Subject: Servo motor for our 115 mm bolt-circle axes

We build drives and axis modules for packaging and handling machines, on our own winding and assembly lines. We need a servo motor for the middle of the range, 12,000 a year. It is a middle-priced product: cost matters, but not at the expense of a machine standing still.

It must give 8.2 N m at standstill, 35 N m at peak and 2.9 kW at 4,000 rpm, and run smoothly at crawling speed. Our drive supplies 400 V three-phase and at most 33.6 A. The motor bolts to a metal machine plate in air of 40 °C, without a fan, and its winding must stay within class F. Protection is IP54.

The mounting is IEC 60072 FF115: spigot 95 j6, 3 mm high, and four M8 screws on a 115 mm circle, put in from behind. The shaft end is plain, 24 k6 x 50, with an M8 centre thread and its shoulder level with the mounting face. It sees up to 700 N across at mid-length and 200 N inward. At 500 N across and 4,000 rpm we want 20,000 hours from the bearings.

The body must fit a 115 mm square. Its connector may reach 105 mm above the shaft's axis, and nothing may reach more than 205 mm behind the mounting face, whichever way the connector points. Mass is at most 6.5 kg.

One cable carries power and data, through a nine-way M23 quick-lock connector that turns by hand through at least 240 degrees. The motor must know its position at switch-on over at least 3,000 turns, and report its winding temperature. The position sensor and the connector must be replaceable without cutting or soldering a wire.

Between our plant and regular suppliers we can mould, forge, cast, machine, grind, stamp, bend, extrude, sinter, weld, wind and coat.

The designer's answer:

**What the torque asks of the air gap**

I start with the torque, because it sets the active length. A gearhead would shrink the motor, but at 3:1 its rotor would turn at 12,000 rpm for 4,000 at the shaft, and backlash would spoil slow running. So the drive is direct, with permanent magnets.

With a 55 mm stator bore, a 54 mm rotor and a 71.75 mm stack, 8.2 N m is a shear of 8.2 / (2π x 0.02725² x 0.07175) = 24.5 kPa at the gap. That is reasonable for a potted winding on a cooling plate. The peak is 105 kPa, which will press both the iron and the magnets. It is the peak that sets the length: a 65.8 mm stack would give only 33 N m hot at 33.6 A, 2 N m too little.

I choose eight poles and twelve teeth. Ten poles would link the coils a little better, but the field would alternate at 333 Hz instead of 267 Hz, and eddy losses rise with the square, by about 1.56. At 267 Hz I use 0.35 mm M270-35A sheet, 205 layers. This combination cogs 24 times a turn, every 15 degrees, so the sixteen magnets lie in two rows set 7.5 degrees apart and the main ripple cancels.

Each phase has four coils of 52 turns in series. I estimate 1.43 N m/A hot, so 8.2 N m takes 5.7 A. The no-load voltage at 4,000 rpm is 1.43 / √3 x 419 = 346 V hot, which leaves the 400 V drive some headroom; cold, there is hardly any.

**Loose teeth, then a closed ring**

A one-piece stator ring needs no joints, but a winding needle about 3 mm wide would have to run between coils that stand only 1.2 mm apart. About a layer would have to come off each coil. Twelve separate teeth can be wound from outside in six nested layers. Tongues and grooves close the ring, and two PPS-GF40 rings pegged into every tooth hold it until the housing goes on.

Each tooth has a moulded cap at both ends and a folded liner in each slot side. The liner is PET faced with aramid, 0.2 mm thick, and stands 3 mm past the iron, so the creepage is 3.2 mm. Its flap folds back over the coil and parts it from the next phase. Hand-linking 24 coil ends at this volume invites mistakes, so they go straight into a ring-shaped FR4 board, which also carries the phase socket and the PT1000. Epoxy fills the coil ends and takes their heat outward.

**A body that grips hot iron and clears four M8 heads**

A deep casting for the whole body would need draft: 1.5 degrees over 119 mm costs 3 mm a side. I use a sawn 6061-T6 extrusion between two A380 die castings. The section is 104 mm square with its corners relieved at radius 11. An M8 cap head is 6.5 mm in radius and the relief leaves 7.0 mm from the screw's centre. The wider rear shield leaves 4.2 mm there, enough for a straight 6 mm key, which is 3.5 mm to its corners. The screw itself goes in sideways, ahead of the shield.

The housing is shrunk onto the stator. The iron is 95.1 mm and the seat 94.94 to 95.00, so the fit is 0.10 to 0.16 mm tight. At 80 °C of rise the aluminium outgrows the iron by 95 x 11.6e-6 x 80 = 0.09 mm. I estimate that the loosest fit still holds 65 N m against the 35 N m peak, and a pin in one tooth's groove backs it up. Hot, that fit keeps only 0.01 mm, so the stator's outside needs limits too. Cold, the corners carry about 220 MPa against T6's 240, so the temper matters and the stress must be worked out closely.

Eight M4 screws join flange and housing. At their 52 mm radius the peak torque is 35 / 0.052 / 8 = 84 N each. Their heads sink 1 mm below the mounting face, just outside the spigot.

**Shaft and bearings**

The bearing centres are 109.5 mm apart, and the load acts 36.5 mm ahead of the front one. So 700 N outside becomes 700 x 146 / 109.5 = 933 N on the front bearing, a 6205, and 233 N on the rear 6203. The shaft's bending stress is about 17 MPa, or 85 with peak torque and a notch factor of 3, so C45, which endures about 250, is ample; the standard shaft end sets its size. At 500 N the front bearing carries 667 N, and with a 14 kN rating its life is (14,000 / 667)³ million turns, or 38,500 hours at 4,000 rpm.

Fixing the rear bearing would keep the encoder stiller, but heat would then move the shaft's shoulder against the mounting face. I fix the front one. Its aluminium seat opens by about 0.05 mm when hot, so a steel retainer clamps the outer ring with about 4 kN. A shrunk ring locks the inner ring, forms the hub's shoulder and runs as a flinger in the retainer's bore, 0.5 mm clear all round. The rear bearing slides against a wave spring, and an O-ring in its seat resists creep. Both are sealed, with FKM lips and high-temperature grease.

The rotor has two bonded packs of 0.5 mm sheet on a keyed seat. At 4,000 rpm each 16.4 g magnet pulls outward with 0.0164 x 0.025 x 419² = 72 N, which a glass bandage shares with the glue. Aluminium plates at both ends take balancing putty.

**The room behind the rear bearing**

The rear shield holds a bought optical multiturn encoder on a ground 1:10 taper. Tolerances, the taper and heat can shift it by 0.20 + 0.10 + 0.13 = 0.43 mm; its spring plate accepts 0.5 mm. The front bearing's end play, about 0.1 mm, comes on top, so the encoder needs a fitted shim or a plate with more float.

The connector's elbow is wired on the bench. Its phase plug, data plug and earth lug pass through the screwed-down foot, and then the elbow snaps in. Three 1.5 mm² leads run half round the encoder, through a clamp, with a slack bow for the swivel. The phases plug into the board's socket through a window in the shield; data and sensor have keyed plugs of their own on the encoder. For service I take off the cover, unplug, and take out the encoder, or, once the clamp and the earth lug are unscrewed, the whole connector by its foot's four screws.

O-ring registers seal both housing joints. The shield's four screws pass outside its O-ring, so each gets a small ring. A squeezed sponge gasket closes the die-cast cover, whose bare stops limit the squeeze and carry the earth. A moulded PC strip is glued into the cover.

**Tools and order of building**

12,000 a year pays for the extrusion die, casting dies, stamping tools and moulds. On the castings, machining is kept to fits, faces, holes and a few edges. The teeth are wound, ringed and soldered to the board. The housing is heated to 180 °C, the ring of teeth is lowered into it, and the winding is potted. Vacuum potting is not among the processes offered, so a machine or supplier must be found. The finished rotor enters with the flange, guided by a rigid fixture because the magnets pull sideways. Shield, encoder, connector and cover follow.

**Check against the request**

- Standstill torque, 8.2 N m: 5.7 A by estimate. At worst one phase then carries 8.1 A and twice its usual heat; whether it stays within class F is to be worked out, then tested in a heat run.
- Peak, 35 N m: met cold by estimate, not shown hot. At 33.6 A a 65.8 mm stack would give 37 N m cold but 33 hot. The 71.75 mm stack gives 40 N m cold and 33 x 71.75 / 65.8 = 36 N m hot at the same current. The magnets' edges then see about 910 kA/m against a knee near 950 at 140 °C, a margin too thin for an estimate: the magnets' temperature must be worked out, or a grade with a higher knee chosen. The longer stack costs 6 mm of length and about 0.3 kg, both within the limits, but lifts the no-load voltage to 346 V hot and about 346 x 37 / 33 = 388 V cold. So the drive is to be set to weaken the field slightly at 4,000 rpm while the motor is cold; this and the hot peak, only 3% above the need, are to be tested, with a longer stack if the peak falls short.
- 2.9 kW at 4,000 rpm: this needs 6.9 N m. I estimate 180 W of loss and a winding near 135 °C, inside class F's 155; to be tested. The encoder may exceed 100 °C, which its supplier must accept.
- Smooth slow running: to be tested.
- Mounting face and shaft end: met, as specified, at 95 j6 x 3 and 24 k6 x 50. The M8 heads clear the body by only 0.5 mm, so a plain washer does not fit under them, and their torque must be worked out for bare aluminium.
- Shaft loads: met by calculation. The shaft sees 85 MPa of 250, 933 N is far below the front bearing's static rating of 7.8 kN, and the shrunk ring holds about 2.2 kN against the 200 N inward. Bearing life: 38,500 hours against 20,000 by calculation, but the grease may fail sooner; its life when hot is to be worked out and tested.
- Size: met. The body is 104 mm square (limit 115), the connector reaches 92 mm above the axis (105), and the rear face is at 175.5 mm; the connector, turned back, reaches 192 at most (205).
- Mass: met, at 6.0 kg of 6.5.
- IP54: to be tested. There is no lip seal on the shaft, only the flinger and the sealed bearing; should it leak, the retainer needs one.
- Connector: met, with nine ways and 270 degrees of turn (240 asked). It is rated for 30 A, so its short-time rating for the 33.6 A peak is to be confirmed with its supplier. Only its screws locate the foot.
- Position: met, with 4,096 turns (3,000), once the encoder has its shim or more float. Winding temperature: met, by the PT1000.
- Service: no wire is cut or soldered. Pulling the encoder off its taper, and reaching the foot's screws beside the elbow, are to be tested.
- Middle price: not costed, and must be before release. The many stator pieces are the cost I would watch.

design.py (build123d, millimetres) builds the pieces and their assembly, and ends with product, the parts list, where each made piece names the folder of its shop programs. Its other words: bodies: what moves as one, the first standing still; joins: how the copies of a body hold; joints: a tree, each at 0 in the pose drawn; holds_by: the pair that keeps a setting, or hand, or load; flexible: thin and springy; stops: copies that meet at the end of a range; cables: drawn only; order: each copy with the way it comes from, and how far; show: about six seconds of the product at work; stands: false if it is held, hung or bolted down; mounted: what a wall, door or bench holds; in_place: wound, tied or threaded where it sits; yearly: how many are made in a year; spec: the ratings, loads, sizes and flows of such a product; drives: what moves each axis; tolerances: datums, sizes and fits that matter, by piece. Part 1 of 3:

FILE: design.py
"""Motor pieces are drawn with z along the shaft, from the flange toward the rear, and y up."""
import math

from build123d import *


# ---- Outside
SIZE, LENGTH = 104, 175.5
HALF = SIZE / 2
FLANGE_T, HOUSING_L, COVER_T = 9.5, 119, 5
FLANGE_ACROSS, FLANGE_BLEND = 140, 6
BAND, EDGE_R, RELIEF_R = 32.5, 2, 11  # housing: half width of a band, its edges, the four reliefs, which leave 3 of wall for the shrink fit
REAR_BAND, REAR_RELIEF_R, FLARE_L = 36.5, 4, 7.5
REAR_TAPER = 0.5  # the shield's draft, a side
PAD_W, PAD_L, PAD_R = 66, 28.5, 1.5
DRAFT, CORE_DRAFT, STOCK, CAST_R = 1.5, 2.5, 0.5, 0.5  # die castings
LEAD_IN = 0.5
EDGE_BREAK, SEAM_BREAK = 0.3, 0.2  # chamfers on the cut edges that a hand or a lead meets; the smaller one where the shield meets the cover

# ---- Mounting face, IEC 60072 FF115
BOLT_CIRCLE, BOLT_HOLE, BOLT_SINK = 115, 9, 9.6
SPIGOT_D, SPIGOT_H, SPIGOT_W, SPIGOT_BAND = 95, 3, 2.5, (-0.009, 0.013)  # 95 j6

# ---- Screws
TIE_X, TIE_Y = 44, 28  # M4 screws into the housing's ends
TIE_L, TIE_SEAT, TIE_TAP, TIE_DRILL = 12, 5, 9.5, 12
COVER_X, COVER_Y, COVER_SCREW_L, COVER_SINK = 30, 44.8, 10, 3
M4_CLEAR, M4_HEAD_ROOM = 4.5, 8
TAP_DRILL = {2.5: 2.05, 3: 2.5, 4: 3.3, 8: 6.8}
DRILL_POINT = 140

# ---- Pins that clock flange, shield and stator to the housing
DOWEL_AT, DOWEL_D, DOWEL_L, DOWEL_IN, DOWEL_HOLE, DOWEL_ROOM = (49, 23.5), 3, 8, 5, 3.1, 3.3
STATOR_PIN_D, STATOR_PIN_L, STATOR_PIN_R, STATOR_PIN_Z, PIN_FIT = 2.5, 5, 46.9, 98, 0.02

# ---- Housing bores and their seals
# The stator is 95.1, and its seat is bored to 94.96 within limits of 94.94 and 95. At rated load the housing outgrows the iron by 0.09, and the
# widest seat still holds 65 N m without its pin and the potting. Cold, the housing's corners carry 220 MPa at most.
STATOR_D, STATOR_FIT, STATOR_SEAT_BAND, STATOR_SEAT_AIM = 95, 0.1, (-0.06, 0), -0.04
LAND_D, PILOT_D, PILOT_L = 94, 95.5, 22
REGISTER_L, REGISTER_PLAY, REGISTER_BORE = 4.5, 0.03, 88.6
CORD, GROOVE_W, GROOVE_DEPTH, GROOVE_LAND = 1.5, 2, 1.15, 0.8
FRONT_RING_D, REAR_RING_D = 91, 93
TIE_CORD, TIE_RING_DEPTH = 1, 0.75  # the shield's screws pass outside its O-ring, so each has a ring of its own

# ---- Bearings: bore, outside, width, inner ring's outside
FRONT_BEARING, REAR_BEARING = (25, 52, 15, 33.6), (17, 40, 12, 24.4)
FRONT_BEARING_Z, REAR_BEARING_Z = 4, 115
JOURNAL_FIT, FIXED_PLAY, FLOATING_PLAY = 0.01, 0.01, 0.02
# The fixed outer ring stands proud of its seat by the pinch, so the retainer clamps it with about 4 kN, hot or cold (screws at 0.7 N m).
RETAINER_ID, RETAINER_OD, RETAINER_T, RETAINER_PINCH, RETAINER_PLAY = 44, 70, 3, 0.35, 0.4
RETAINER_SCREW_R, RETAINER_SCREW_L, RETAINER_TAP, RETAINER_DRILL, M3_CLEAR, M3_SINK = 30, 8, 6, 7.5, 3.4, 6.72
SHOULDER_D, SHOULDER_T, SHOULDER_HUB_D, SHOULDER_EDGE, SHOULDER_FIT = 43, 3, 31.5, 0.3, 0.05  # shrunk on: a coupling's stop, the inner ring's lock, and a flinger
WAVE_ID, WAVE_OD, WAVE_H, WAVE_T, WAVE_SQUEEZE = 33, 39.6, 2, 0.46, 0.2
CREEP_RING_D = 39.5  # an O-ring keeps the floating outer ring from creeping round in its aluminium seat

# ---- Inside of the flange
WEB_FRONT, WEB_BACK, HUB_D, HUB_END, HUB_CHAMFER, FRONT_SHOULDER_D = 3, 7.5, 60, 21.5, 1.5, 46
RIB_T, FLANGE_RIBS, FLANGE_RIB_END, FLANGE_BOSS_D, FLANGE_BOSS_END = 2, 8, 12.5, 6.5, 13.5
POCKET_DEPTH, POCKET_R, POCKET_W, POCKET_ARC, POCKET_ANGLES = 6.5, 50, 3.2, 9, (18.5, 45, 71.5)  # cored from the front, in each quarter

# ---- Inside of the rear shield, from its joint with the housing
SHIELD_WALL, SHIELD_WEB, SHIELD_FLOOR, CAVITY_DRAFT = 2.8, 1, 4.5, 1
REAR_HUB_D, REAR_HUB_END, SHAFT_HOLE_D = 48, -14.5, 24
SHIELD_RIBS, SHIELD_RIB_END = (0, 36, 72, 108, 144, 180, 216, 324), -3
WINDOW_R, WINDOW_W, WINDOW_ARC = 35, 14, 60
BOSS_D, POST_X, POST_Y, POST_R = 9, 24.2, 41, 3.5
POST_CORE_D, POST_CORE_AT, POST_CORE_END, POST_LEAD_D = 5.3, (28.1, 45.4), 25, 2.4
ENCODER_X, ENCODER_SEAT, ENCODER_BOSS_END, ENCODER_TAP, ENCODER_DRILL = 24, 5.5, -5.5, 6.5, 8
EARTH_X, EARTH_SEAT, EARTH_TAP, EARTH_DRILL = -36, 12, 8.5, 10.5
CLAMP_X, CLAMP_W, CLAMP_T, CLAMP_PLAY = 37, 6, 0.8, 0.15
COVER_TAP, COVER_DRILL = 9.5, 12
PORT_D, PORT_RIB_W, PORT_RIB_Y, FOOT_TAP, FOOT_DRILL = 15, 5.5, 42.5, 6.3, 7.5

# ---- Cover, gasket and inlay
GASKET_T, GASKET_GAP, STOP_D = 1, 0.65, 6.5
WING_T, COVER_EDGE = 3.5, 0.4
CURL_R, CURL_INNER_R, CURL_SHIFT, CURL_DEPTH, CURL_END = 24.5, 21.4, (0.9, -0.8), 2.5, -8
INLAY_X, BOND = -10, 0.05
COVER_HOLLOW, LIP_H, LIP_T, LIP_PLAY, LIP_L = 1.5, 2, 2, 0.3, 36

# ---- Stator
TEETH, BORE_D, LAYERS, SHEET, STATOR_CLOCK = 12, 55, 205, 0.35, 270
TOOTH_W, YOKE_X, SHOE_X, SHOE_ANGLE, SHOE_W, SLOT_R = 8, 41.5, 29.6, 55, 10, 0.3
TONGUE_R, TONGUE_W, TONGUE_H = 45.2, 2.8, 1.1
GRIP_W, GRIP_DEPTH = 2.7, 0.8  # groove by which the winder holds a tooth, and the housing's pin clocks it
PEG_L, PEG_FIT, RING_PEG, CAP_PEGS = 3, 0.05, (45.4, 1.6), ((42.6, 1.6), (28.8, 1.2))  # each peg's place and its hole's diameter
LOCK_X, LOCK_D, LOCK_H, LOCK_FIT = (32.5, 38), 2.4, SHEET / 2, 0.02
LINER_T, LINER_LAP, LINER_LIP, FLAP_END, FLAP_AIR = 0.2, 3, 2.8, 28.5, 0.02  # lap and thickness give 3.2 of creepage from wire to iron
CAP_SHOE_W, CAP_TIP_W, CAP_SET_BACK, CAP_DRAFT, CAP_GATE_W = 12.8, 12, 0.15, 0.6, 2.5
CAP_SKIN, CAP_WALL, CAP_W, CAP_H, CAP_INNER_H, CAP_GROOVE = 1.2, 2.2, 21.4, 15, 10, 0.95
RING_ID, RING_FLAT, RING_OD, RING_T, RING_GATE_X = 90.4, 44.3, 93.4, 3, 46.3
WIRE_D, WIRE_PITCH = 0.9, 1  # 0.9 of copper with grade 2 enamel (IEC 60317) is 0.963 to 0.989 overall, and each turn has room for that
ENAMEL = 0.015  # only this much of the enamel is drawn
COIL_LAYERS = (11, 11, 11, 10, 6, 3)  # 52 turns, each layer in the grooves of the last; 0.8 is left in a slot for the two coils to bow
COIL_RISE = (0, 0.2, 0.4, 0.6, 0.8, 1.4, 0.9, 1.1, 1.3, 2.2, 1.4)  # how far each layer, and each step between two, climbs where it crosses at the ends
LEAD_X, LEAD_R, LEAD_OUT = 42.1, 2, 0.8
BOARD_ID, BOARD_OD, BOARD_T, LEAD_HOLE, BOARD_PEG_D, BOARD_PEG_L, BOARD_PEG_HOLE = 57, 93, 1.6, 1.3, 1.6, 2.8, 1.8
SENSOR_D, SENSOR_L, SENSOR_R, SENSOR_DIP, SENSOR_HOLE, SENSOR_COLLAR, SENSOR_CABLE = 3, 12, 32, 7, 3.2, (4.2, 1), 2
POT_END, POT_HUB_AIR = 18, 0.5
POT_LEVEL, POT_LEDGE_AIR = 2.4, 0.3  # the resin's open face over the board; room between its formed ledge and the shield's register

# ---- Phase plug and its socket on the winding board
SOCKET_R, SOCKET_H, SOCKET_FLOOR, SOCKET_WALL, SOCKET_PLAY = 33, 13, 4, 1.2, 0.1
PHASE_PITCH, PHASE_PLUG_L, PHASE_TAIL_D, PHASE_HOLE, PHASE_KEY, PHASE_BARB_W, PHASE_BARB_Z = 4.8, 15, 1.3, 1.5, 0.6, 3, 13
PHASE_LATCH_L, PHASE_LATCH_W, PHASE_LATCH_T, PHASE_LATCH_SLIT, PHASE_LATCH_PLAY = 11, 5.6, 0.9, 0.6, 0.15  # the socket's springy tongue; its length is from root to catch

# ---- Rotor
POLES, SKEW, CORE_Z, CORE_L, CORE_SHEET = 8, 7.5, 33.5, 72, 0.5
CORE_FLAT, CORE_D, CORE_BORE, VENT_D, VENT_R = 22.7, 50, 28.12, 5.5, 18.5
MAGNET_W, MAGNET_T, MAGNET_EDGE, MAGNET_PLAY, BANDAGE_T = 17.4, 4, 2.4, 0.1, 0.3
KEY_W, KEY_DEPTH, KEY_PLAY = 4, 1.5, 0.1
PLATE_D, PLATE_BORE, PLATE_T, PLATE_HOLES, PLATE_HOLE_D, PLATE_HOLE_R = 52, 28, 4, 12, 4, 21.5
SHAFT_END_D, SHAFT_END_L, SHAFT_END_BAND = 24, 50, (0.002, 0.015)
COLLAR_D, SEAT_D, REAR_COLLAR_D, SHAFT_REAR = 31, 28.07, 22, 130  # the aluminium plates stay tight on their seat at 120 C
UNDERCUT_W, UNDERCUT_DEPTH = 2, 0.2
CENTRE_TAP, CENTRE_DRILL, CENTRE_SINK = 19, 25, 12  # DIN 332 M8
TAPER_D, TAPER, TAPER_BAND, TAPER_SINK = 9.25, 0.1, 0.01, 11  # gauge diameter at the shaft's end; a 60 degree centre guards the mouth
TAPER_RELIEF_D, TAPER_RELIEF_L, TAPER_TAP, TAPER_DRILL = 8.2, 13, 23, 26

# ---- Encoder, from its seat on the shield
ENCODER_D, ENCODER_L, ENCODER_SHAFT_D, ENCODER_SCREW_SEAT, ENCODER_SCREW_L = 36, 26, 12, 15, 40
ENCODER_CONE_L, ENCODER_COLLAR_GAP = 10, 2.5
FLEXURE_T, PLUG_H, LUG_T, LUG_L, WASHER_T = 0.3, 4, 0.8, 15, 0.5
PLUG_Y, PLUG_L, DATA_PLUG_W, SENSOR_PLUG_W, PLUG_KEY, PLUG_NOTCH = 12.5, 6, 7, 5, 1.5, 3.2
ENCODER_CAP_W, ENCODER_CAP_H = 22, 3
LATCH_L, LATCH_W, LATCH_T, BARB, BARB_L = 8, 5, 0.9, 0.5, 1.8

# ---- Connector, M23 x 1, from the pad
CONNECTOR_Z, FOOT_W, FOOT_HOLES, FOOT_T, FOOT_H, FOOT_FLAT = 150.5, 25.7, 19.8, 2.5, 11, 15
MOUTH_H, CONNECTOR_H, BARREL_D, BARREL_W, BARREL_BACK, BARREL_END, NOSE_END = 27, 40, 27.6, 26.6, 13.2, 22.5, 40
NOSE_D, NOSE_CORE, NOSE_BORE, NOSE_RING_Y, THREAD_Y, THREAD_TURNS = 23, 22.1, 19, 25.5, 27.5, 7
NECK_H, NECK_R, LID_H, LID_W, LID_END, SEAM = 34.5, 11, 38, 16, 4.4, 0.3
SWIVEL_D, SWIVEL, FOOT_RING_D = 19, (-90, 180), 17
SWIVEL_CORD, SWIVEL_CLIP_Z, SWIVEL_SEAL_Z, SWIVEL_SEAL_D = 1, 5.7, 8.7, 17.5
POWER_PINS = [(-5, -2.3), (0, -5.5), (5, -2.3), (0, 0)]  # U, V, W, earth: the phases are 3 from the shell and 6 from the signal pins
SIGNAL_PINS = [(1.4, 6.8), (-1.4, 6.8), (0, 4.2), (4, 5.4), (-4, 5.4)]  # data pair, shield, two spare for a brake
NOSE_Y, INSERT_Y, INSERT_END, CRIMP_Y, CRIMP_END, PIN_END, EARTH_LEADS = 17, 10, 29, 13, 25, 36, 1.5
POWER_CONTACT, SIGNAL_CONTACT = (2, 3.2), (1, 1.8)  # pin and crimp barrel
POWER_WIRE, SIGNAL_WIRE, FOOT_SCREW_L = 2.4, 1, 6
LOOP_R, LOOP_Z, LOOP_PITCH = 30.5, 151, 3  # where the phase leads pass the encoder

# ---- Worked out
SHIELD_Z = FLANGE_T + HOUSING_L
COVER_Z = LENGTH - COVER_T
SHIELD_L = COVER_Z - GASKET_GAP - SHIELD_Z
END_HALF, END_BAND = HALF - REAR_TAPER, REAR_BAND - REAR_TAPER
PORT_Z = CONNECTOR_Z - SHIELD_Z
SPRING_SEAT = REAR_BEARING_Z + REAR_BEARING[2] + WAVE_H - SHIELD_Z
CREEP_RING_Z = REAR_BEARING_Z + REAR_BEARING[2] / 2 - SHIELD_Z
ENCODER_Z = SHIELD_Z + ENCODER_SEAT
FRONT_SHOULDER_Z, RETAINER_SEAT = FRONT_BEARING_Z + FRONT_BEARING[2], FRONT_BEARING_Z + RETAINER_PINCH
CLAMP_SEAT = LOOP_Z - POWER_WIRE / 2 - CLAMP_PLAY - CLAMP_T - SHIELD_Z
SHOULDER_BORE = FRONT_BEARING[0] + JOURNAL_FIT - SHOULDER_FIT
TAPER_L = (TAPER_D - TAPER_RELIEF_D) / TAPER
TAPER_START = (TAPER_SINK - TAPER_D) / (2 * math.tan(math.radians(30)) - TAPER)
TAPER_GAUGE = (TAPER_START + TAPER_L) / 2  # the taper is measured at this depth, halfway between the centre and the relief
STACK_L = LAYERS * SHEET
STACK_Z = CORE_Z + (CORE_L - STACK_L) / 2
CORE_END, PACK_LAYERS = CORE_Z + CORE_L, round(CORE_L / CORE_SHEET / 2)
TOOTH_PITCH = 360 / TEETH
TOOTH_ANGLES = [STATOR_CLOCK - k * TOOTH_PITCH for k in range(TEETH)]
SOCKET_ANGLE, SENSOR_ANGLE = STATOR_CLOCK + TOOTH_PITCH / 2, STATOR_CLOCK - TOOTH_PITCH / 2
FIRST_X, FIRST_Y = YOKE_X - LINER_T - WIRE_PITCH / 2, TOOTH_W / 2 + LINER_T + WIRE_PITCH / 2
LAYER_PITCH = WIRE_PITCH * math.sqrt(3) / 2
JOG_H = 2 * math.sqrt(LEAD_R ** 2 - (LEAD_R - (LEAD_X - FIRST_X) / 2) ** 2)
CAP_WALL_X = YOKE_X + CAP_WALL / 2
BOARD_Z = STACK_L + CAP_H
BOARD_TOP = STACK_Z + BOARD_Z + BOARD_T
CROWN_R = CORE_FLAT + MAGNET_T
UP = (Align.CENTER, Align.CENTER, Align.MIN)
DOWN = (Align.CENTER, Align.CENTER, Align.MAX)


def tan(degrees):
    return math.tan(math.radians(degrees))


def polar(r, degrees):
    return r * math.cos(math.radians(degrees)), r * math.sin(math.radians(degrees))


def corners(x, y):
    return [(x, y), (-x, y), (-x, -y), (x, -y)]


def both_sides(points):
    """An outline from its half at y > 0."""
    return [*[(x, -y) for x, y in points], *reversed(points)]


BOLTS = [polar(BOLT_CIRCLE / 2, 45 + 90 * k) for k in range(4)]
REAR_TIES = corners(TIE_X, TIE_Y)
FRONT_TIES = REAR_TIES + corners(TIE_Y, TIE_X)
COVER_SCREWS = corners(COVER_X, COVER_Y)
ENCODER_SCREWS = [(ENCODER_X, 0), (-ENCODER_X, 0)]
FOOT_SCREWS = corners(FOOT_HOLES / 2, FOOT_HOLES / 2)
RETAINER_SCREWS = [polar(RETAINER_SCREW_R, 180 / FLANGE_RIBS + 90 * k) for k in range(4)]


# ---------------------------------------------------------------- Shapes that several pieces share
def cross(half, band, edge, relief):
    """The body's section: a square with its corners relieved for the mounting bolts."""
    with BuildSketch() as section:
        Rectangle(2 * half, 2 * band)
        Rectangle(2 * band, 2 * half)
        fillet([v for v in section.vertices() if abs(abs(v.X) - abs(v.Y)) < 0.01], relief)
        fillet([v for v in section.vertices() if abs(v.X) + abs(v.Y) > half + band - 0.01], edge)
    return section.sketch


def turned(points):
    """A solid of revolution about z through (radius, z)."""
    with BuildPart() as part:
        with BuildSketch(Plane.XZ):
            Polygon(*points, align=None)
        revolve(axis=Axis.Z)
    return part.part


def tapped(d, thread, depth):
    """The room of a blind tapped hole that goes down from z = 0."""
    core = TAP_DRILL[d] / 2
    return turned([(0, 0), (d / 2, 0), (d / 2, -thread), (core, -thread), (core, -depth), (0, -depth - core / tan(DRILL_POINT / 2))])


def drilled(d, depth):
    """The room of a blind hole that goes down from z = 0."""
    return turned([(0, 0), (d / 2, 0), (d / 2, -depth), (0, -depth - d / 2 / tan(DRILL_POINT / 2))])


def register(bore, face, way):
    """Outline of a register with its O-ring groove, from its root on a joint face to its tip."""
    r, groove = (bore - REGISTER_PLAY) / 2, bore / 2 - GROOVE_DEPTH
    steps = [(r, 0), (r, GROOVE_LAND), (groove, GROOVE_LAND), (groove, GROOVE_LAND + GROOVE_W), (r, GROOVE_LAND + GROOVE_W),
             (r, REGISTER_L - LEAD_IN), (r - LEAD_IN, REGISTER_L)]
    return [(x, face + way * z) for x, z in steps]


def arc_slot(r, width, middle, arc):
    with BuildSketch() as slot:
        with BuildLine(mode=Mode.PRIVATE):
            line = CenterArc((0, 0), r, middle - arc / 2, arc)
        SlotArc(line, width)
    return slot.sketch


def drafted(sketch, root, top, draft):
    """A sketch drawn from z = root to z = top, narrowing on the way."""
    solid = extrude(sketch, abs(top - root), taper=draft, mode=Mode.PRIVATE)
    return Pos(0, 0, root) * (solid if top > root else solid.mirror(Plane.XY))


def rib(inner, outer, root, top):
    """A drafted rib along x that stands from z = root to z = top."""
    with BuildSketch() as foot:
        with Locations(((inner + outer) / 2, 0)):
            Rectangle(outer - inner, RIB_T + 2 * abs(top - root) * tan(CORE_DRAFT))
    return drafted(foot.sketch, root, top, CORE_DRAFT)


def boss(d, root, top, draft=CORE_DRAFT):
    """A drafted boss that is d across at its top."""
    return turned([(0, root), (d / 2 + abs(top - root) * tan(draft), root), (d / 2, top), (0, top)])


def edge_break(sketch, z, size):
    """What a chamfer takes off a face that looks up at z, and ends this far inside the sketch."""
    return Pos(0, 0, z - size) * Box(2 * SIZE, 2 * SIZE, size, align=UP, mode=Mode.PRIVATE) - drafted(sketch, z - size, z, 45)


def inside_corners(part):
    """The edges at which two faces meet in a notch."""
    seen, notches = {}, []
    for face in part.faces():
        for edge in face.edges():
            normal = face.normal_at(edge @ 0.5)
            if edge in seen and normal.cross(seen[edge]).dot(edge % 0.5) < -0.2:
                notches.append(edge)
            seen[edge] = normal
    return ShapeList(notches)


# ---------------------------------------------------------------- Front flange
def flange_outline():
    with BuildSketch() as plate:
        Rectangle(SIZE, SIZE)
        Circle(FLANGE_ACROSS / 2, mode=Mode.INTERSECT)
        fillet(plate.vertices(), FLANGE_BLEND)
    return plate.sketch


def flange_lean(z):
    """How far the draft sets the flange's sides back at z."""
    return (z + STOCK) * tan(DRAFT)


def flange_pockets():
    pocket = drafted(arc_slot(POCKET_R, POCKET_W, 0, POCKET_ARC), -STOCK, POCKET_DEPTH, CORE_DRAFT)
    return [pocket.rotate(Axis.Z, a + 90 * k) for k in range(4) for a in POCKET_ANGLES]


def flange_casting():
    """The flange as it leaves the die, which parts on its front face."""
    front, back, tip = -STOCK, FLANGE_T + STOCK, FLANGE_T + REGISTER_L + STOCK
    spigot, land, room, hub, bore = SPIGOT_D / 2 + STOCK, LAND_D / 2 + STOCK, REGISTER_BORE / 2, HUB_D / 2, FRONT_BEARING[1] / 2 - STOCK
    out, core = tan(DRAFT), tan(CORE_DRAFT)
    with BuildPart() as part:
        with BuildSketch(Plane.XY.offset(front)):
            add(flange_outline())
        extrude(amount=back - front, taper=DRAFT)
        # spigot and register
        add(turned([(0, front), (spigot, front), (spigot - SPIGOT_H * out, front - SPIGOT_H), (0, front - SPIGOT_H)]))
        add(turned([(0, back), (land, back), (land - REGISTER_L * out, tip), (0, tip)]))
        # the room between rim and hub, the hub, its ribs and the bosses for the retainer's screws
        add(turned([(0, WEB_BACK), (room - 1.3, WEB_BACK), (room - 0.3, WEB_BACK + 1), (room, tip), (0, tip)]), mode=Mode.SUBTRACT)
        add(turned([(0, WEB_BACK), (hub + 0.55, WEB_BACK), (hub, HUB_END - HUB_CHAMFER), (hub - HUB_CHAMFER - STOCK, HUB_END + STOCK), (0, HUB_END + STOCK)]))
        with PolarLocations(0, FLANGE_RIBS):
            add(rib(hub - 1, room + 1, WEB_BACK, FLANGE_RIB_END))
        with Locations(*RETAINER_SCREWS):
            add(boss(FLANGE_BOSS_D, WEB_BACK, FLANGE_BOSS_END))
        # cored from the front: the recess inside the spigot, the retainer's bed and the bearing's seat
        recess, bed, shoulder = SPIGOT_D / 2 - SPIGOT_W, RETAINER_OD / 2 - STOCK, FRONT_SHOULDER_D / 2 - STOCK
        add(turned([(0, front - SPIGOT_H), (recess, front - SPIGOT_H), (recess - 0.4, WEB_FRONT), (bed + 0.4, WEB_FRONT), (bed, RETAINER_SEAT - STOCK),
                    (bore + 0.2, RETAINER_SEAT - STOCK), (bore - 0.3, FRONT_SHOULDER_Z - STOCK), (shoulder + 0.1, FRONT_SHOULDER_Z - STOCK),
                    (shoulder - 0.1, HUB_END + STOCK), (0, HUB_END + STOCK)]), mode=Mode.SUBTRACT)
        # cored pockets, rooms for the screw heads, and chamfered leads for the mounting holes
        add(flange_pockets(), mode=Mode.SUBTRACT)
        with Locations(*FRONT_TIES):
            add(boss(M4_HEAD_ROOM - 2 * STOCK, front, TIE_SEAT - STOCK), mode=Mode.SUBTRACT)
        with Locations(*BOLTS):
            lead, mouth = BOLT_HOLE / 2 - STOCK, BOLT_SINK / 2 + STOCK
            add(turned([(0, front), (lead - FLANGE_T * core, front), (lead, back - mouth + lead), (mouth, back), (0, back)]), mode=Mode.SUBTRACT)
        fillet([e for e in inside_corners(part) if abs(e.center().Z - front) > 0.1], CAST_R)
    return part.part


def flange_bore():
    """The retainer's bed, the bearing's seat and its shoulder, as (radius, z) from the front."""
    bed, seat, shoulder = (RETAINER_OD + RETAINER_PLAY) / 2, (FRONT_BEARING[1] + FIXED_PLAY) / 2, FRONT_SHOULDER_D / 2
    return [(bed + LEAD_IN, WEB_FRONT), (bed, WEB_FRONT + LEAD_IN), (bed, RETAINER_SEAT), (seat + LEAD_IN, RETAINER_SEAT), (seat, RETAINER_SEAT + LEAD_IN),
            (seat, FRONT_SHOULDER_Z), (shoulder, FRONT_SHOULDER_Z), (shoulder, HUB_END)]


def make_front_flange():
    spigot = SPIGOT_D / 2
    with BuildPart() as part:
        add(flange_casting())
        add(turned([(0, -SPIGOT_H), (spigot - LEAD_IN, -SPIGOT_H), (spigot, LEAD_IN - SPIGOT_H), (spigot, 0), (SIZE, 0), (SIZE, FLANGE_T), *register(LAND_D, FLANGE_T, 1),
                    (HUB_D / 2 + 5, FLANGE_T + REGISTER_L), (HUB_D / 2 + 5, HUB_END), (0, HUB_END)]), mode=Mode.INTERSECT)
        add(turned([(0, WEB_FRONT), *flange_bore(), (0, HUB_END)]), mode=Mode.SUBTRACT)
        with Locations(*[(x, y, RETAINER_SEAT) for x, y in RETAINER_SCREWS]):
            add(tapped(3, RETAINER_TAP, RETAINER_DRILL), rotation=(180, 0, 0), mode=Mode.SUBTRACT)
        with Locations(DOWEL_AT):
            Cylinder(DOWEL_HOLE / 2, FLANGE_T, align=UP, mode=Mode.SUBTRACT)
        with Locations(*BOLTS):
            Cylinder(BOLT_HOLE / 2, FLANGE_T, align=UP, mode=Mode.SUBTRACT)
        with Locations(*FRONT_TIES):
            Cylinder(M4_HEAD_ROOM / 2, TIE_SEAT, align=UP, mode=Mode.SUBTRACT)
            Cylinder(M4_CLEAR / 2, FLANGE_T, align=UP, mode=Mode.SUBTRACT)
        # broken edges: the mounting face's rim, holes and pockets, and behind it the four ears that stand out of the housing
        mounting = part.faces().filter_by(Plane.XY).filter_by_position(Axis.Z, -0.01, 0.01)[0]
        chamfer([e for e in mounting.edges() if (e @ 0.5).length > spigot + 0.1], EDGE_BREAK)
        ear = Pos(BAND, BAND) * Box(HALF, HALF, HUB_END, align=Align.MIN, mode=Mode.PRIVATE)
        ear_break = ear & edge_break(flange_outline(), FLANGE_T, flange_lean(FLANGE_T) + EDGE_BREAK)
        with PolarLocations(0, len(BOLTS)):
            add(ear_break, mode=Mode.SUBTRACT)
    return part.part


def make_bearing_retainer():
    with BuildPart() as part:
        with BuildSketch():
            Circle(RETAINER_OD / 2)
            Circle(RETAINER_ID / 2, mode=Mode.SUBTRACT)
        extrude(amount=RETAINER_T)
        with Locations(*[(x, y, RETAINER_T) for x, y in RETAINER_SCREWS]):
            CounterSinkHole(M3_CLEAR / 2, M3_SINK / 2, counter_sink_angle=90)
    return part.part


# ---------------------------------------------------------------- Housing
def housing_bore():
    """The pilot, the stator's seat and the land that it stops on, as (radius, z) from the rear end."""
    pilot, seat, land, start, step = PILOT_D / 2, STATOR_D / 2, LAND_D / 2, HOUSING_L - PILOT_L, STACK_Z - FLANGE_T
    return [(pilot + LEAD_IN / 2, HOUSING_L), (pilot, HOUSING_L - LEAD_IN), (pilot, start + 2 * LEAD_IN), (seat, start), (seat, step), (land, step),
            (land, LEAD_IN), (land + LEAD_IN, 0)]


STATOR_PIN_HOLE = Plane((0, -HALF, STATOR_PIN_Z - FLANGE_T), z_dir=(0, 1, 0))


def make_housing():
    with BuildPart() as part:
        extrude(cross(HALF, BAND, EDGE_R, RELIEF_R), HOUSING_L)
        add(turned([(0, HOUSING_L), *housing_bore(), (0, 0)]), mode=Mode.SUBTRACT)
        with Locations(*[(x, y, HOUSING_L) for x, y in REAR_TIES], *[Location((x, y, 0), (180, 0, 0)) for x, y in FRONT_TIES]):
            add(tapped(4, TIE_TAP, TIE_DRILL), mode=Mode.SUBTRACT)
        with Locations(*[(x, y, HOUSING_L) for x, y in REAR_TIES]):
            Cylinder(M4_CLEAR / 2 + TIE_CORD, TIE_RING_DEPTH, align=DOWN, mode=Mode.SUBTRACT)
        with Locations((*DOWEL_AT, HOUSING_L), Location((*DOWEL_AT, 0), (180, 0, 0))):
            add(drilled(DOWEL_D - PIN_FIT, DOWEL_IN + 1), mode=Mode.SUBTRACT)
        with Locations(STATOR_PIN_HOLE):
            Cylinder((STATOR_PIN_D - PIN_FIT) / 2, STATOR_PIN_L, align=UP, mode=Mode.SUBTRACT)
    return part.part


# ---------------------------------------------------------------- Rear shield
def shield_rim(grow):
    """The shield's outline at the cover."""
    return cross(END_HALF + grow, END_BAND + grow, EDGE_R + grow, REAR_RELIEF_R - grow)


def cavity_section(inset=0):
    """The encoder room's outline at the cover."""
    wall = SHIELD_WALL + inset
    return cross(END_HALF - wall, END_BAND - wall, 3 - inset, REAR_RELIEF_R + wall)


def post_cores():
    """Pins that take the mass out of the posts for the cover's screws, from the front."""
    return [Pos(x, y) * boss(POST_CORE_D, -STOCK, POST_CORE_END, CAVITY_DRAFT) for x, y in corners(*POST_CORE_AT)]


def shield_casting():
    """The shield as it leaves the die, which parts where the flare ends."""
    front, back, tip, hub_end = -STOCK, SHIELD_L + STOCK, -REGISTER_L - STOCK, REAR_HUB_END - STOCK
    land, room, hub, bore = PILOT_D / 2 + STOCK, REGISTER_BORE / 2, REAR_HUB_D / 2, REAR_BEARING[1] / 2 - STOCK
    out, lean, depth = tan(DRAFT), (FLARE_L + STOCK) * tan(DRAFT), back - SHIELD_FLOOR
    widest = Pos(0, 0, FLARE_L) * cross(HALF, REAR_BAND, EDGE_R, REAR_RELIEF_R)
    with BuildPart() as cavity:
        loft([Pos(0, 0, SHIELD_FLOOR) * cavity_section(depth * tan(CAVITY_DRAFT)), Pos(0, 0, back) * cavity_section()], ruled=True)
        # posts for the cover's screws, in the corners
        for grow, z in ((depth * tan(CAVITY_DRAFT), SHIELD_FLOOR), (0, back)):
            with BuildSketch(Plane.XY.offset(z)):
                with Locations((POST_X - grow, POST_Y - grow)):
                    RectangleRounded(HALF / 2, HALF / 2, POST_R + grow, align=(Align.MIN, Align.MIN))
        post = loft(ruled=True, mode=Mode.PRIVATE)
        add([post, post.mirror(Plane.XZ), post.mirror(Plane.YZ), post.rotate(Axis.Z, 180)], mode=Mode.SUBTRACT)
        # ribs for the connector's screws
        for grow, z in ((depth * tan(CAVITY_DRAFT), SHIELD_FLOOR), (0, back)):
            with BuildSketch(Plane.XY.offset(z)):
                with Locations((FOOT_HOLES / 2, HALF)):
                    RectangleRounded(PORT_RIB_W + 2 * grow, 2 * (HALF - PORT_RIB_Y + grow), 2 + grow)
        strip = loft(ruled=True, mode=Mode.PRIVATE)
        add([strip, strip.mirror(Plane.YZ)], mode=Mode.SUBTRACT)
    with BuildPart() as part:
        loft([Pos(0, 0, front) * cross(HALF - lean, BAND - lean, EDGE_R, RELIEF_R), widest], ruled=True)
        loft([widest, Pos(0, 0, back) * cross(END_HALF, END_BAND, EDGE_R, REAR_RELIEF_R)], ruled=True)
        # connector pad
        for shrink, z in ((0, FLARE_L), (REAR_TAPER, FLARE_L + PAD_L)):
            with BuildSketch(Plane.XY.offset(z)):
                with Locations((0, HALF - 0.5)):
                    Rectangle(PAD_W - shrink, 2.6 - 1.4 * shrink)
        pad = loft(ruled=True, mode=Mode.PRIVATE)
        add(pad.fillet(PAD_R, pad.edges().filter_by(Axis.Y).group_by(Axis.Z)[-1]))
        add(cavity.part, mode=Mode.SUBTRACT)
        # register, bearing hub, ribs and bosses
        add(turned([(0, front), (land, front), (land - REGISTER_L * out, tip), (0, tip)]))
        add(turned([(0, SHIELD_WEB), (room - 1.3, SHIELD_WEB), (room - 0.3, SHIELD_WEB - 1), (room, tip), (0, tip)]), mode=Mode.SUBTRACT)
        add(turned([(0, SHIELD_WEB), (hub + 2.1, SHIELD_WEB), (hub + 0.6, SHIELD_WEB - 1.5), (hub, hub_end), (0, hub_end)]))
        with Locations(*[Rot(0, 0, a) for a in SHIELD_RIBS]):
            add(rib(hub - 1, room + 1, SHIELD_WEB, SHIELD_RIB_END))
        with Locations(*ENCODER_SCREWS):
            add(boss(BOSS_D - 2.5, SHIELD_WEB, ENCODER_BOSS_END))
            add(boss(BOSS_D, SHIELD_FLOOR, ENCODER_SEAT + STOCK))
        with Locations((EARTH_X, 0)):
            add(boss(BOSS_D - 1, SHIELD_FLOOR, EARTH_SEAT + STOCK))
        with Locations((CLAMP_X, 0)):
            add(boss(BOSS_D - 2.5, SHIELD_FLOOR, CLAMP_SEAT + STOCK, DRAFT))
        # cored posts, bearing seat, shaft hole and the window for the leads
        add(post_cores(), mode=Mode.SUBTRACT)
        with Locations(*COVER_SCREWS):
            add(boss(POST_LEAD_D, back, SHIELD_L - COVER_DRILL + 1, DRAFT), mode=Mode.SUBTRACT)
        floor = SPRING_SEAT - STOCK
        add(turned([(0, hub_end), (bore + 0.1, hub_end), (bore - REAR_BEARING[2] * out, floor), (SHAFT_HOLE_D / 2 + 0.2, floor), (SHAFT_HOLE_D / 2, SHIELD_WEB),
                    (SHAFT_HOLE_D / 2 + 0.3, SHIELD_FLOOR), (0, SHIELD_FLOOR)]), mode=Mode.SUBTRACT)
        add(drafted(arc_slot(WINDOW_R, WINDOW_W, STATOR_CLOCK, WINDOW_ARC), SHIELD_FLOOR, SHIELD_WEB, 2 * CORE_DRAFT), mode=Mode.SUBTRACT)
        fillet(inside_corners(part).filter_by_position(Axis.Y, -HALF, END_HALF - 1), CAST_R)  # all but the pad's low step
    return part.part


def shield_bore():
    """The floating bearing's seat, as (radius, z) from the hub's end."""
    seat = (REAR_BEARING[1] + FLOATING_PLAY) / 2
    return [(seat + LEAD_IN, REAR_HUB_END), (seat, REAR_HUB_END + LEAD_IN), (seat, SPRING_SEAT), (SHAFT_HOLE_D / 2 - 1, SPRING_SEAT)]


def make_rear_shield():
    with BuildPart() as part:
        add(shield_casting())
        add(turned([(0, SHIELD_L), (SIZE, SHIELD_L), (SIZE, 0), *register(PILOT_D, 0, -1), (REAR_HUB_D / 2 + 5, -REGISTER_L), (REAR_HUB_D / 2 + 5, REAR_HUB_END),
                    (0, REAR_HUB_END)]), mode=Mode.INTERSECT)
        add(turned([(0, REAR_HUB_END), *shield_bore(), (0, SPRING_SEAT)]), mode=Mode.SUBTRACT)
        with Locations((0, 0, CREEP_RING_Z)):
            Cylinder(REAR_BEARING[1] / 2 + GROOVE_DEPTH, GROOVE_W, mode=Mode.SUBTRACT)
        with Locations(*REAR_TIES):
            Cylinder(M4_CLEAR / 2, SHIELD_FLOOR, align=UP, mode=Mode.SUBTRACT)
        with Locations(DOWEL_AT):
            add(drilled(DOWEL_HOLE, DOWEL_ROOM), rotation=(180, 0, 0), mode=Mode.SUBTRACT)
        with Locations(*[(x, y, SHIELD_L) for x, y in COVER_SCREWS]):
            add(tapped(4, COVER_TAP, COVER_DRILL), mode=Mode.SUBTRACT)
        with Locations(*[(x, y, ENCODER_SEAT) for x, y in ENCODER_SCREWS], (CLAMP_X, 0, CLAMP_SEAT)):
            Cylinder(BOSS_D / 2 + 1, 2 * STOCK, align=UP, mode=Mode.SUBTRACT)
            add(tapped(3, ENCODER_TAP, ENCODER_DRILL), mode=Mode.SUBTRACT)
        with Locations((EARTH_X, 0, EARTH_SEAT)):
            Cylinder(BOSS_D / 2 + 1, 2 * STOCK, align=UP, mode=Mode.SUBTRACT)
            add(tapped(4, EARTH_TAP, EARTH_DRILL), mode=Mode.SUBTRACT)
        # the pad is faced level, with the port for the leads and the connector's four holes
        with Locations(Plane((0, HALF, PORT_Z), x_dir=(1, 0, 0), z_dir=(0, 1, 0))):
            Box(SIZE, SIZE, 2, align=UP, mode=Mode.SUBTRACT)
            Cylinder(PORT_D / 2, HALF - PORT_RIB_Y + 1.5, align=DOWN, mode=Mode.SUBTRACT)
            Cone(PORT_D / 2 - EDGE_BREAK, PORT_D / 2 + EDGE_BREAK, 2 * EDGE_BREAK, align=DOWN, mode=Mode.SUBTRACT)
            with Locations(*FOOT_SCREWS):
                add(tapped(2.5, FOOT_TAP, FOOT_DRILL), mode=Mode.SUBTRACT)
        # the cover face's outer edge is broken
        add(edge_break(shield_rim(SEAM_BREAK), SHIELD_L, 2 * SEAM_BREAK), mode=Mode.SUBTRACT)
    return part.part


# ---------------------------------------------------------------- Cover, gasket, inlay
def inlay_outline(past=0):
    """The strip beside the groove's straight leg; it ends on the groove's inner circle."""
    x, y = CURL_SHIFT
    with BuildSketch() as strip:
        with Locations(CURL_SHIFT):
            Circle(CURL_INNER_R)
        with Locations((x, y)):
            Rectangle(2 * CURL_INNER_R, END_HALF + y + past, align=(Align.CENTER, Align.MAX))
        with Locations((INLAY_X - BOND, 0)):
            Rectangle(SIZE, 2 * SIZE, align=(Align.MAX, Align.CENTER), mode=Mode.INTERSECT)
    return strip.sketch


def make_rear_cover():
    sink, rim, bed = COVER_T - COVER_SINK, END_HALF - SHIELD_WALL, INLAY_X + 0.2
    with BuildPart() as part:
        extrude(cross(END_HALF, END_BAND, EDGE_R, REAR_RELIEF_R), COVER_T, taper=DRAFT)
        # the wings fall away toward their edges
        with BuildSketch(Plane.XZ):
            Polygon((END_BAND, COVER_T), (HALF, WING_T), (HALF, COVER_T + 1), (END_BAND, COVER_T + 1), align=None)
            mirror(about=Plane.YZ)
        extrude(amount=HALF, both=True, mode=Mode.SUBTRACT)
        # the curled groove, and the bed of the inlay
        with BuildSketch(mode=Mode.PRIVATE) as groove:
            with Locations(CURL_SHIFT):
                Circle(CURL_INNER_R)
            with Locations((CURL_END, 0)):
                Rectangle(SIZE, SIZE, align=(Align.MAX, Align.MAX))
            with Locations((bed, 0)):
                Rectangle(SIZE, 2 * SIZE, align=(Align.MAX, Align.CENTER), mode=Mode.SUBTRACT)
            island = groove.sketch_local
            Circle(CURL_R, mode=Mode.REPLACE)
            with Locations((bed, 0)):
                Rectangle(bed + CURL_R, HALF + 2, align=(Align.MAX, Align.MAX))
            add(island, mode=Mode.SUBTRACT)
            fillet([v for v in groove.vertices() if bed - 0.1 < v.X < CURL_END + 0.1 and v.Y > -HALF], 2 * CAST_R)
        add(drafted(groove.sketch, COVER_T, COVER_T - CURL_DEPTH, 2 * CORE_DRAFT), mode=Mode.SUBTRACT)
        fillet(inside_corners(part), CAST_R)
        fillet([e for e in part.edges() if e.bounding_box().min.Z > WING_T - 0.1 and abs(abs(e.center().X) - END_BAND) + abs(e.center().Y) > 0.1], COVER_EDGE)
        # hollows on the inside, clear of the groove and the screws
        with BuildSketch():
            with Locations((-37, 0), (37, 0)):
                RectangleRounded(16, 2 * TIE_Y + 2, 4)
            with Locations((0, 37.5)):
                RectangleRounded(2 * COVER_X - 12, 19, 4)
            with Locations((8.5, -36.5)):
                RectangleRounded(31, 17, 4)
            with Locations((5.5, 0)):
                SlotOverall(32, 25, rotation=90)
        extrude(amount=COVER_HOLLOW, taper=15, mode=Mode.SUBTRACT)
        # lips that set it in the shield, and bare stops that earth it and set the gasket's squeeze
        with BuildSketch(mode=Mode.PRIVATE) as lips:
            with Locations(*[(side * (rim - LIP_PLAY - LIP_T / 2), 0) for side in (1, -1)]):
                SlotOverall(LIP_L, LIP_T, rotation=90)
            with Locations((0, -(rim - LIP_PLAY - LIP_T / 2))):
                SlotOverall(LIP_L, LIP_T)
        add(drafted(lips.sketch, 0, -LIP_H, 2 * CORE_DRAFT))
        fillet(inside_corners(part).filter_by_position(Axis.Z, -LIP_H, COVER_HOLLOW + 0.1), CAST_R)
        with Locations(*COVER_SCREWS):
            add(boss(STOP_D, 0, -GASKET_GAP, 10))
            add(turned([(0, -GASKET_GAP), (M4_CLEAR / 2 + 0.05, -GASKET_GAP), (M4_CLEAR / 2, 0), (M4_CLEAR / 2 + 0.15, sink), (M4_HEAD_ROOM / 2 - 0.25, sink),
                        (M4_HEAD_ROOM / 2 - 0.05, COVER_T - COVER_EDGE), (M4_HEAD_ROOM / 2 + 0.2, COVER_T), (0, COVER_T)]), mode=Mode.SUBTRACT)
    return part.part


def make_cover_gasket():
    with BuildPart() as part:
        with BuildSketch():
            add(cross(END_HALF - 0.1, END_BAND - 0.1, EDGE_R, REAR_RELIEF_R))
            add(cavity_section(0.15), mode=Mode.SUBTRACT)
            with Locations(*COVER_SCREWS):
                RectangleRounded(2 * (END_BAND - 0.1 - COVER_X), 2 * (END_HALF - 0.1 - COVER_Y), EDGE_R)
                Circle(STOP_D / 2 + 0.1, mode=Mode.SUBTRACT)
        extrude(amount=GASKET_T)
    return part.part


def make_cover_inlay():
    with BuildPart() as part:
        add(drafted(inlay_outline(-0.1), CAST_R, CURL_DEPTH - BOND, DRAFT))
        add(drafted(inlay_outline(-0.1), CAST_R, 0, 45))  # clears the round at the foot of its bed
    return part.part


# ---------------------------------------------------------------- Stator: a tooth points from its yoke at +x toward the axis
def shoe_flank(width, tip):
    """From inside the bore, round the shoe's corner, to the tooth."""
    return [(BORE_D / 2 - 1, tip / 2), (SHOE_X - (width - TOOTH_W) / 2 / tan(SHOE_ANGLE), width / 2), (SHOE_X, TOOTH_W / 2)]


def tooth_outline():
    half, outer = TOOTH_PITCH / 2, (STATOR_D + STATOR_FIT) / 2
    joint = [(YOKE_X / math.cos(math.radians(half)), 0), (TONGUE_R - TONGUE_W / 2, 0), (TONGUE_R, TONGUE_H), (TONGUE_R + TONGUE_W / 2, 0), (outer, 0), (outer + 5, 0)]
    tongue, groove = ([tuple(Vector(p).rotate(Axis.Z, a))[:2] for p in joint] for a in (half, -half))
    flank = [*shoe_flank(SHOE_W, SHOE_W), (YOKE_X, TOOTH_W / 2)]
    with BuildSketch() as tooth:
        Polygon(*[(x, -y) for x, y in flank], *groove, *reversed(tongue), *reversed(flank), align=None)
        fillet([v for v in tooth.vertices() if abs(abs(v.Y) - TOOTH_W / 2) < 0.01], SLOT_R)
        Circle(outer, mode=Mode.INTERSECT)
        Circle(BORE_D / 2, mode=Mode.SUBTRACT)
        with Locations((outer, 0)):
            Rectangle(2 * GRIP_DEPTH, GRIP_W, mode=Mode.SUBTRACT)
    return tooth.sketch


def make_stator_lamination():
    with BuildPart() as part:
        extrude(tooth_outline(), SHEET)
        for x, d in (RING_PEG, *CAP_PEGS):
            with Locations((x, 0)):
                Cylinder(d / 2, SHEET, align=UP, mode=Mode.SUBTRACT)
        # half-sheared interlocks: each peg is pressed into the pit of the next lamination
        with Locations(*[(x, 0) for x in LOCK_X]):
            Cylinder(LOCK_D / 2, LOCK_H, align=UP, mode=Mode.SUBTRACT)
            with Locations((0, 0, SHEET)):
                Cylinder((LOCK_D + LOCK_FIT) / 2, LOCK_H, align=UP)
    return part.part


def peg(d, length):
    """A peg with a pointed lead-in, up from z = 0, or down if its length is negative."""
    point = math.copysign(2 * LEAD_IN, length)
    return turned([(0, 0), (d / 2, 0), (d / 2, length - point), (0.3 * d, length), (0, length)])

def make_end_cap():
    crown = TOOTH_W / 2
    with BuildPart() as part:
        # inner wall, over the shoe
        with BuildSketch():
            Polygon(*both_sides(shoe_flank(CAP_SHOE_W, CAP_TIP_W)), align=None)
            Circle(BORE_D / 2 + CAP_SET_BACK, mode=Mode.SUBTRACT)
        extrude(amount=CAP_INNER_H, taper=CAP_DRAFT)
        # outer wall: it carries the board on a peg, and its two grooves grip the coil's enamelled ends right up to the board
        with BuildSketch():
            with Locations((CAP_WALL_X, 0)):
                Rectangle(CAP_WALL, CAP_W)
        extrude(amount=CAP_H, taper=CAP_DRAFT)
        with BuildSketch(Plane.XY.offset(LINER_LAP)):
            with Locations((YOKE_X, COIL_START[1]), (YOKE_X, COIL_FINISH[1])):
                SlotCenterToCenter(2 * (LEAD_X - YOKE_X), CAP_GROOVE)
        extrude(amount=CAP_H, mode=Mode.SUBTRACT)
        with Locations((CAP_WALL_X, 0, CAP_H)):
            add(peg(BOARD_PEG_D, BOARD_PEG_L))
        # the crown that the wire turns over, cored from below
        with BuildSketch(Plane.YZ.offset(SHOE_X - 0.5)):
            with Locations((0, LINER_LAP)):
                Circle(crown)
                Rectangle(TOOTH_W, 2 * crown, align=(Align.CENTER, Align.MAX), mode=Mode.SUBTRACT)
                Rectangle(TOOTH_W, LINER_LAP, align=(Align.CENTER, Align.MAX))
        extrude(amount=YOKE_X - SHOE_X + 0.8)
        with BuildSketch(Plane.YZ.offset(SHOE_X)):
            with Locations((0, LINER_LAP)):
                Circle(crown - CAP_SKIN)
                Rectangle(2 * (crown - CAP_SKIN), LINER_LAP, align=(Align.CENTER, Align.MAX))
        room = extrude(amount=YOKE_X - SHOE_X, mode=Mode.PRIVATE)
        with BuildSketch():
            with Locations(((SHOE_X + YOKE_X) / 2, 0)):
                Rectangle(YOKE_X - SHOE_X - 0.2, TOOTH_W)
        add(room & extrude(amount=crown + LINER_LAP, taper=2, mode=Mode.PRIVATE), mode=Mode.SUBTRACT)
        # two pegs, pressed into the stack
        for x, d in CAP_PEGS:
            with Locations((x, 0)):
                add(peg(d + PEG_FIT, -PEG_L))
    return part.part


def liner_corners():
    """A liner's outside: along the shoe, the tooth and the yoke, and back over the wound coil as a flap that parts it from the next phase."""
    lip, slope = polar(LINER_LIP, 180 - SHOE_ANGLE), tan(TOOTH_PITCH / 2)
    flap = [(x, x * slope - FLAP_AIR) for x in (YOKE_X, polar(FLAP_END, TOOTH_PITCH / 2)[0])]
    return [(SHOE_X + lip[0], TOOTH_W / 2 + lip[1]), (SHOE_X, TOOTH_W / 2), (YOKE_X, TOOTH_W / 2), *flap]


def make_slot_liner():
    with BuildPart() as part:
        with BuildSketch():
            with BuildLine():
                FilletPolyline(*liner_corners(), radius=2 * LINER_T)
                offset(amount=LINER_T, side=Side.LEFT)
            make_face()
        extrude(amount=STACK_L + 2 * LINER_LAP)
    return part.part


def coil_places():
    """Where the wire passes through the two slots, in the order of winding, down at +y and up at -y: (x, y, layer)."""
    places = []
    for layer, turns in enumerate(COIL_LAYERS):
        steps = range(2 * turns)[::(-1) ** layer]
        places += [(FIRST_X - step * WIRE_PITCH / 2, (-1) ** k * (FIRST_Y + layer * LAYER_PITCH), layer) for k, step in enumerate(steps)]
    return places


COIL_START, COIL_FINISH = (LEAD_X, FIRST_Y), (LEAD_X, coil_places()[-1][1])


def jog(start, shift, way):
    """Two bends that set an upright wire aside along x; way is +1 upward or -1 downward."""
    half = Vector(shift / 2, 0, way * JOG_H / 2)
    first = Edge.make_tangent_arc(start, (0, 0, way), Vector(start) + half)
    return [first, Edge.make_tangent_arc(first @ 1, first % 1, first @ 1 + half)]


def coil_path():
    """The wire's middle, from the start lead to the finish lead."""
    places, z, top = coil_places(), STACK_L + LINER_LAP, BOARD_Z + BOARD_T + LEAD_OUT
    edges = [Edge.make_line((*COIL_START, top), (*COIL_START, z + JOG_H)), *jog((*COIL_START, z + JOG_H), FIRST_X - LEAD_X, -1)]
    for k, ((*a, below), (*b, above)) in enumerate(zip(places, places[1:])):
        out = LINER_LAP + COIL_RISE[below + above]
        turn, way = (-out, -1) if k % 2 == 0 else (STACK_L + out, 1)
        edges += [Edge.make_line((*a, z), (*a, turn)), Edge.make_tangent_arc((*a, turn), (0, 0, way), (*b, turn))]
        z = turn
    last = (*b, STACK_L + LINER_LAP)
    return [*edges, Edge.make_line((*b, z), last), *jog(last, LEAD_X - FIRST_X, 1), Edge.make_line((*COIL_FINISH, last[2] + JOG_H), (*COIL_FINISH, top))]


def make_coil():
    path = Wire(coil_path())
    with BuildPart() as part:
        with BuildSketch(Plane(path @ 0, z_dir=path % 0)):
            Circle(WIRE_D / 2 + ENAMEL)
        sweep(path=path)
    return part.part


def make_retaining_ring():  # its pressed pegs hold the twelve teeth together until the housing is shrunk on
    x, d = RING_PEG
    with BuildPart() as part:
        with BuildSketch(mode=Mode.PRIVATE) as flats:
            RegularPolygon(RING_FLAT + RING_T * tan(1), TEETH, major_radius=False, rotation=TOOTH_PITCH / 2)
        add(boss(RING_OD - 2 * RING_T * tan(1), 0, RING_T, 1))
        add(drafted(flats.sketch, RING_T, 0, 1) & boss(RING_ID, RING_T, 0, 1), mode=Mode.SUBTRACT)
        # a flat keeps the gate's stub off the housing
        with Locations(Pos(RING_GATE_X, 0) * Rot(0, -1, 0)):
            Box(RING_T, RING_OD, 3 * RING_T, align=(Align.MIN, Align.CENTER, Align.CENTER), mode=Mode.SUBTRACT)
        with PolarLocations(x, TEETH):
            add(peg(d + PEG_FIT, -PEG_L))
    return part.part


def swung(point, degrees):
    return tuple(Vector(point).rotate(Axis.Z, degrees))[:2]


LEAD_ENDS = [(swung(COIL_START, a), swung(COIL_FINISH, a)) for a in TOOTH_ANGLES]
BOARD_PEGS = [polar(CAP_WALL_X, a) for a in TOOTH_ANGLES]
PHASE_WAYS = [(0, k * PHASE_PITCH) for k in (-1, 0, 1)]
TERMINALS = [swung((SOCKET_R, y), SOCKET_ANGLE) for _, y in PHASE_WAYS]
SOCKET = Rot(0, 0, SOCKET_ANGLE) * Pos(SOCKET_R, 0)
SENSOR_AT = polar(SENSOR_R, SENSOR_ANGLE)


def make_winding_board():
    with BuildPart() as part:
        with BuildSketch():
            Circle(BOARD_OD / 2)
            Circle(BOARD_ID / 2, mode=Mode.SUBTRACT)
            for places, d in (([end for ends in LEAD_ENDS for end in ends], LEAD_HOLE), (BOARD_PEGS, BOARD_PEG_HOLE), (TERMINALS, PHASE_HOLE), ([SENSOR_AT], SENSOR_HOLE)):
                with Locations(*places):
                    Circle(d / 2, mode=Mode.SUBTRACT)
        extrude(amount=BOARD_T)
    return part.part


def make_temperature_sensor():  # hangs by its collar in the board, in the resin between two coil ends and over 1 from both
    with BuildPart() as part:
        with Locations((0, 0, -SENSOR_DIP)):
            Cylinder(SENSOR_D / 2, SENSOR_L, align=UP)
        fillet(part.edges().filter_by(GeomType.CIRCLE).sort_by(Axis.Z)[0], 1.2)
        Cylinder(SENSOR_COLLAR[0] / 2, SENSOR_COLLAR[1], align=UP)
    return part.part


def phase_plug_section(grow, keyed=True):
    with BuildSketch() as section:
        SlotCenterToCenter(2 * PHASE_PITCH, PHASE_PITCH + 2 * grow, rotation=90)
        if keyed:
            with Locations((-PHASE_PITCH / 2, PHASE_PITCH / 2)):
                Rectangle(2 * (PHASE_KEY + grow), 2 * (PHASE_KEY + grow))
    return section.sketch


def make_phase_socket():  # its contacts are left out
    inside, top = (PHASE_PITCH + SOCKET_PLAY) / 2, SOCKET_FLOOR + PHASE_PLUG_L
    catch = SOCKET_FLOOR + PHASE_BARB_Z + PHASE_LATCH_PLAY
    root, outside = catch - PHASE_LATCH_L, inside + PHASE_LATCH_T
    with BuildPart() as part:
        extrude(phase_plug_section(SOCKET_WALL, keyed=False), SOCKET_H)
        extrude(Pos(0, 0, SOCKET_FLOOR) * phase_plug_section(SOCKET_PLAY / 2), SOCKET_H, mode=Mode.SUBTRACT)
        # a tongue between two slits takes the plug's barb in its window; a fingernail at its tip frees the plug
        with Locations((inside, 0, root)):
            Box(PHASE_PITCH, PHASE_LATCH_W + 2 * PHASE_LATCH_SLIT, SOCKET_H, align=UP, mode=Mode.SUBTRACT)
        with BuildSketch(Plane.XZ):
            Polygon((inside, root), (PHASE_PITCH / 2 + SOCKET_WALL, root), (outside, SOCKET_H), (outside, top), (inside + LEAD_IN, top), (inside, top - 2 * LEAD_IN), align=None)
        extrude(amount=PHASE_LATCH_W / 2, both=True)
        with Locations((inside, 0, catch)):
            Box(PHASE_PITCH, PHASE_BARB_W + 2 * SOCKET_PLAY, BARB_L + 2 * PHASE_LATCH_PLAY, align=DOWN, mode=Mode.SUBTRACT)
        with Locations(*PHASE_WAYS):
            Cylinder(PHASE_TAIL_D / 2, BOARD_T + LEAD_OUT, align=DOWN)
    return part.part


def make_phase_plug():  # slim enough to pass the connector's foot on its leads
    side = PHASE_PITCH / 2
    with BuildPart() as part:
        extrude(phase_plug_section(0), PHASE_PLUG_L)
        chamfer(part.edges().group_by(Axis.Z)[0], 0.3)
        with BuildSketch(Plane.XZ):
            Polygon((side, PHASE_BARB_Z - BARB_L), (side + BARB, PHASE_BARB_Z), (side, PHASE_BARB_Z), align=None)
        extrude(amount=PHASE_BARB_W / 2, both=True)
        with Locations(*[(x, y, PHASE_PLUG_L) for x, y in PHASE_WAYS]):
            Cylinder(POWER_WIRE / 2 + 0.1, 3, align=DOWN, mode=Mode.SUBTRACT)
    return part.part


def winding_flank():
    """The winding's outline beside the liner's flap, from the shoe to the yoke; it touches the turn that comes nearest to the flap."""
    half, crest = TOOTH_PITCH / 2, WIRE_PITCH / 2 - COIL_FINISH[1]
    room = min(x * tan(half) - abs(y) for x, y, _ in coil_places()) - (WIRE_D / 2 + ENAMEL) / math.cos(math.radians(half))
    return [(SHOE_X, SHOE_X * tan(half) - room), ((crest + room) / tan(half), crest), (YOKE_X, crest)]


def coil_end(rise):
    """What a cap and its coil take of the resin; the turns arch over from z = rise."""
    with BuildPart() as part:
        with BuildSketch(Plane.XY.offset(rise)):
            Polygon((SHOE_X, 0), *winding_flank(), (YOKE_X, 0), align=None)
        revolve(axis=Axis((0, 0, rise), (1, 0, 0)), revolution_arc=180)
        with BuildSketch():
            Polygon(*both_sides(winding_flank()), align=None)
        extrude(amount=rise)
        with Locations((SHOE_X + 0.01, 0)):
            Box(5, CAP_SHOE_W, CAP_INNER_H, align=(Align.MAX, Align.CENTER, Align.MIN))
        with Locations((CAP_WALL_X, 0)):
            Box(CAP_WALL + 0.02, CAP_W, CAP_H, align=UP)
            Cylinder(BOARD_PEG_D / 2, CAP_H + BOARD_PEG_L, align=UP)
    return part.part
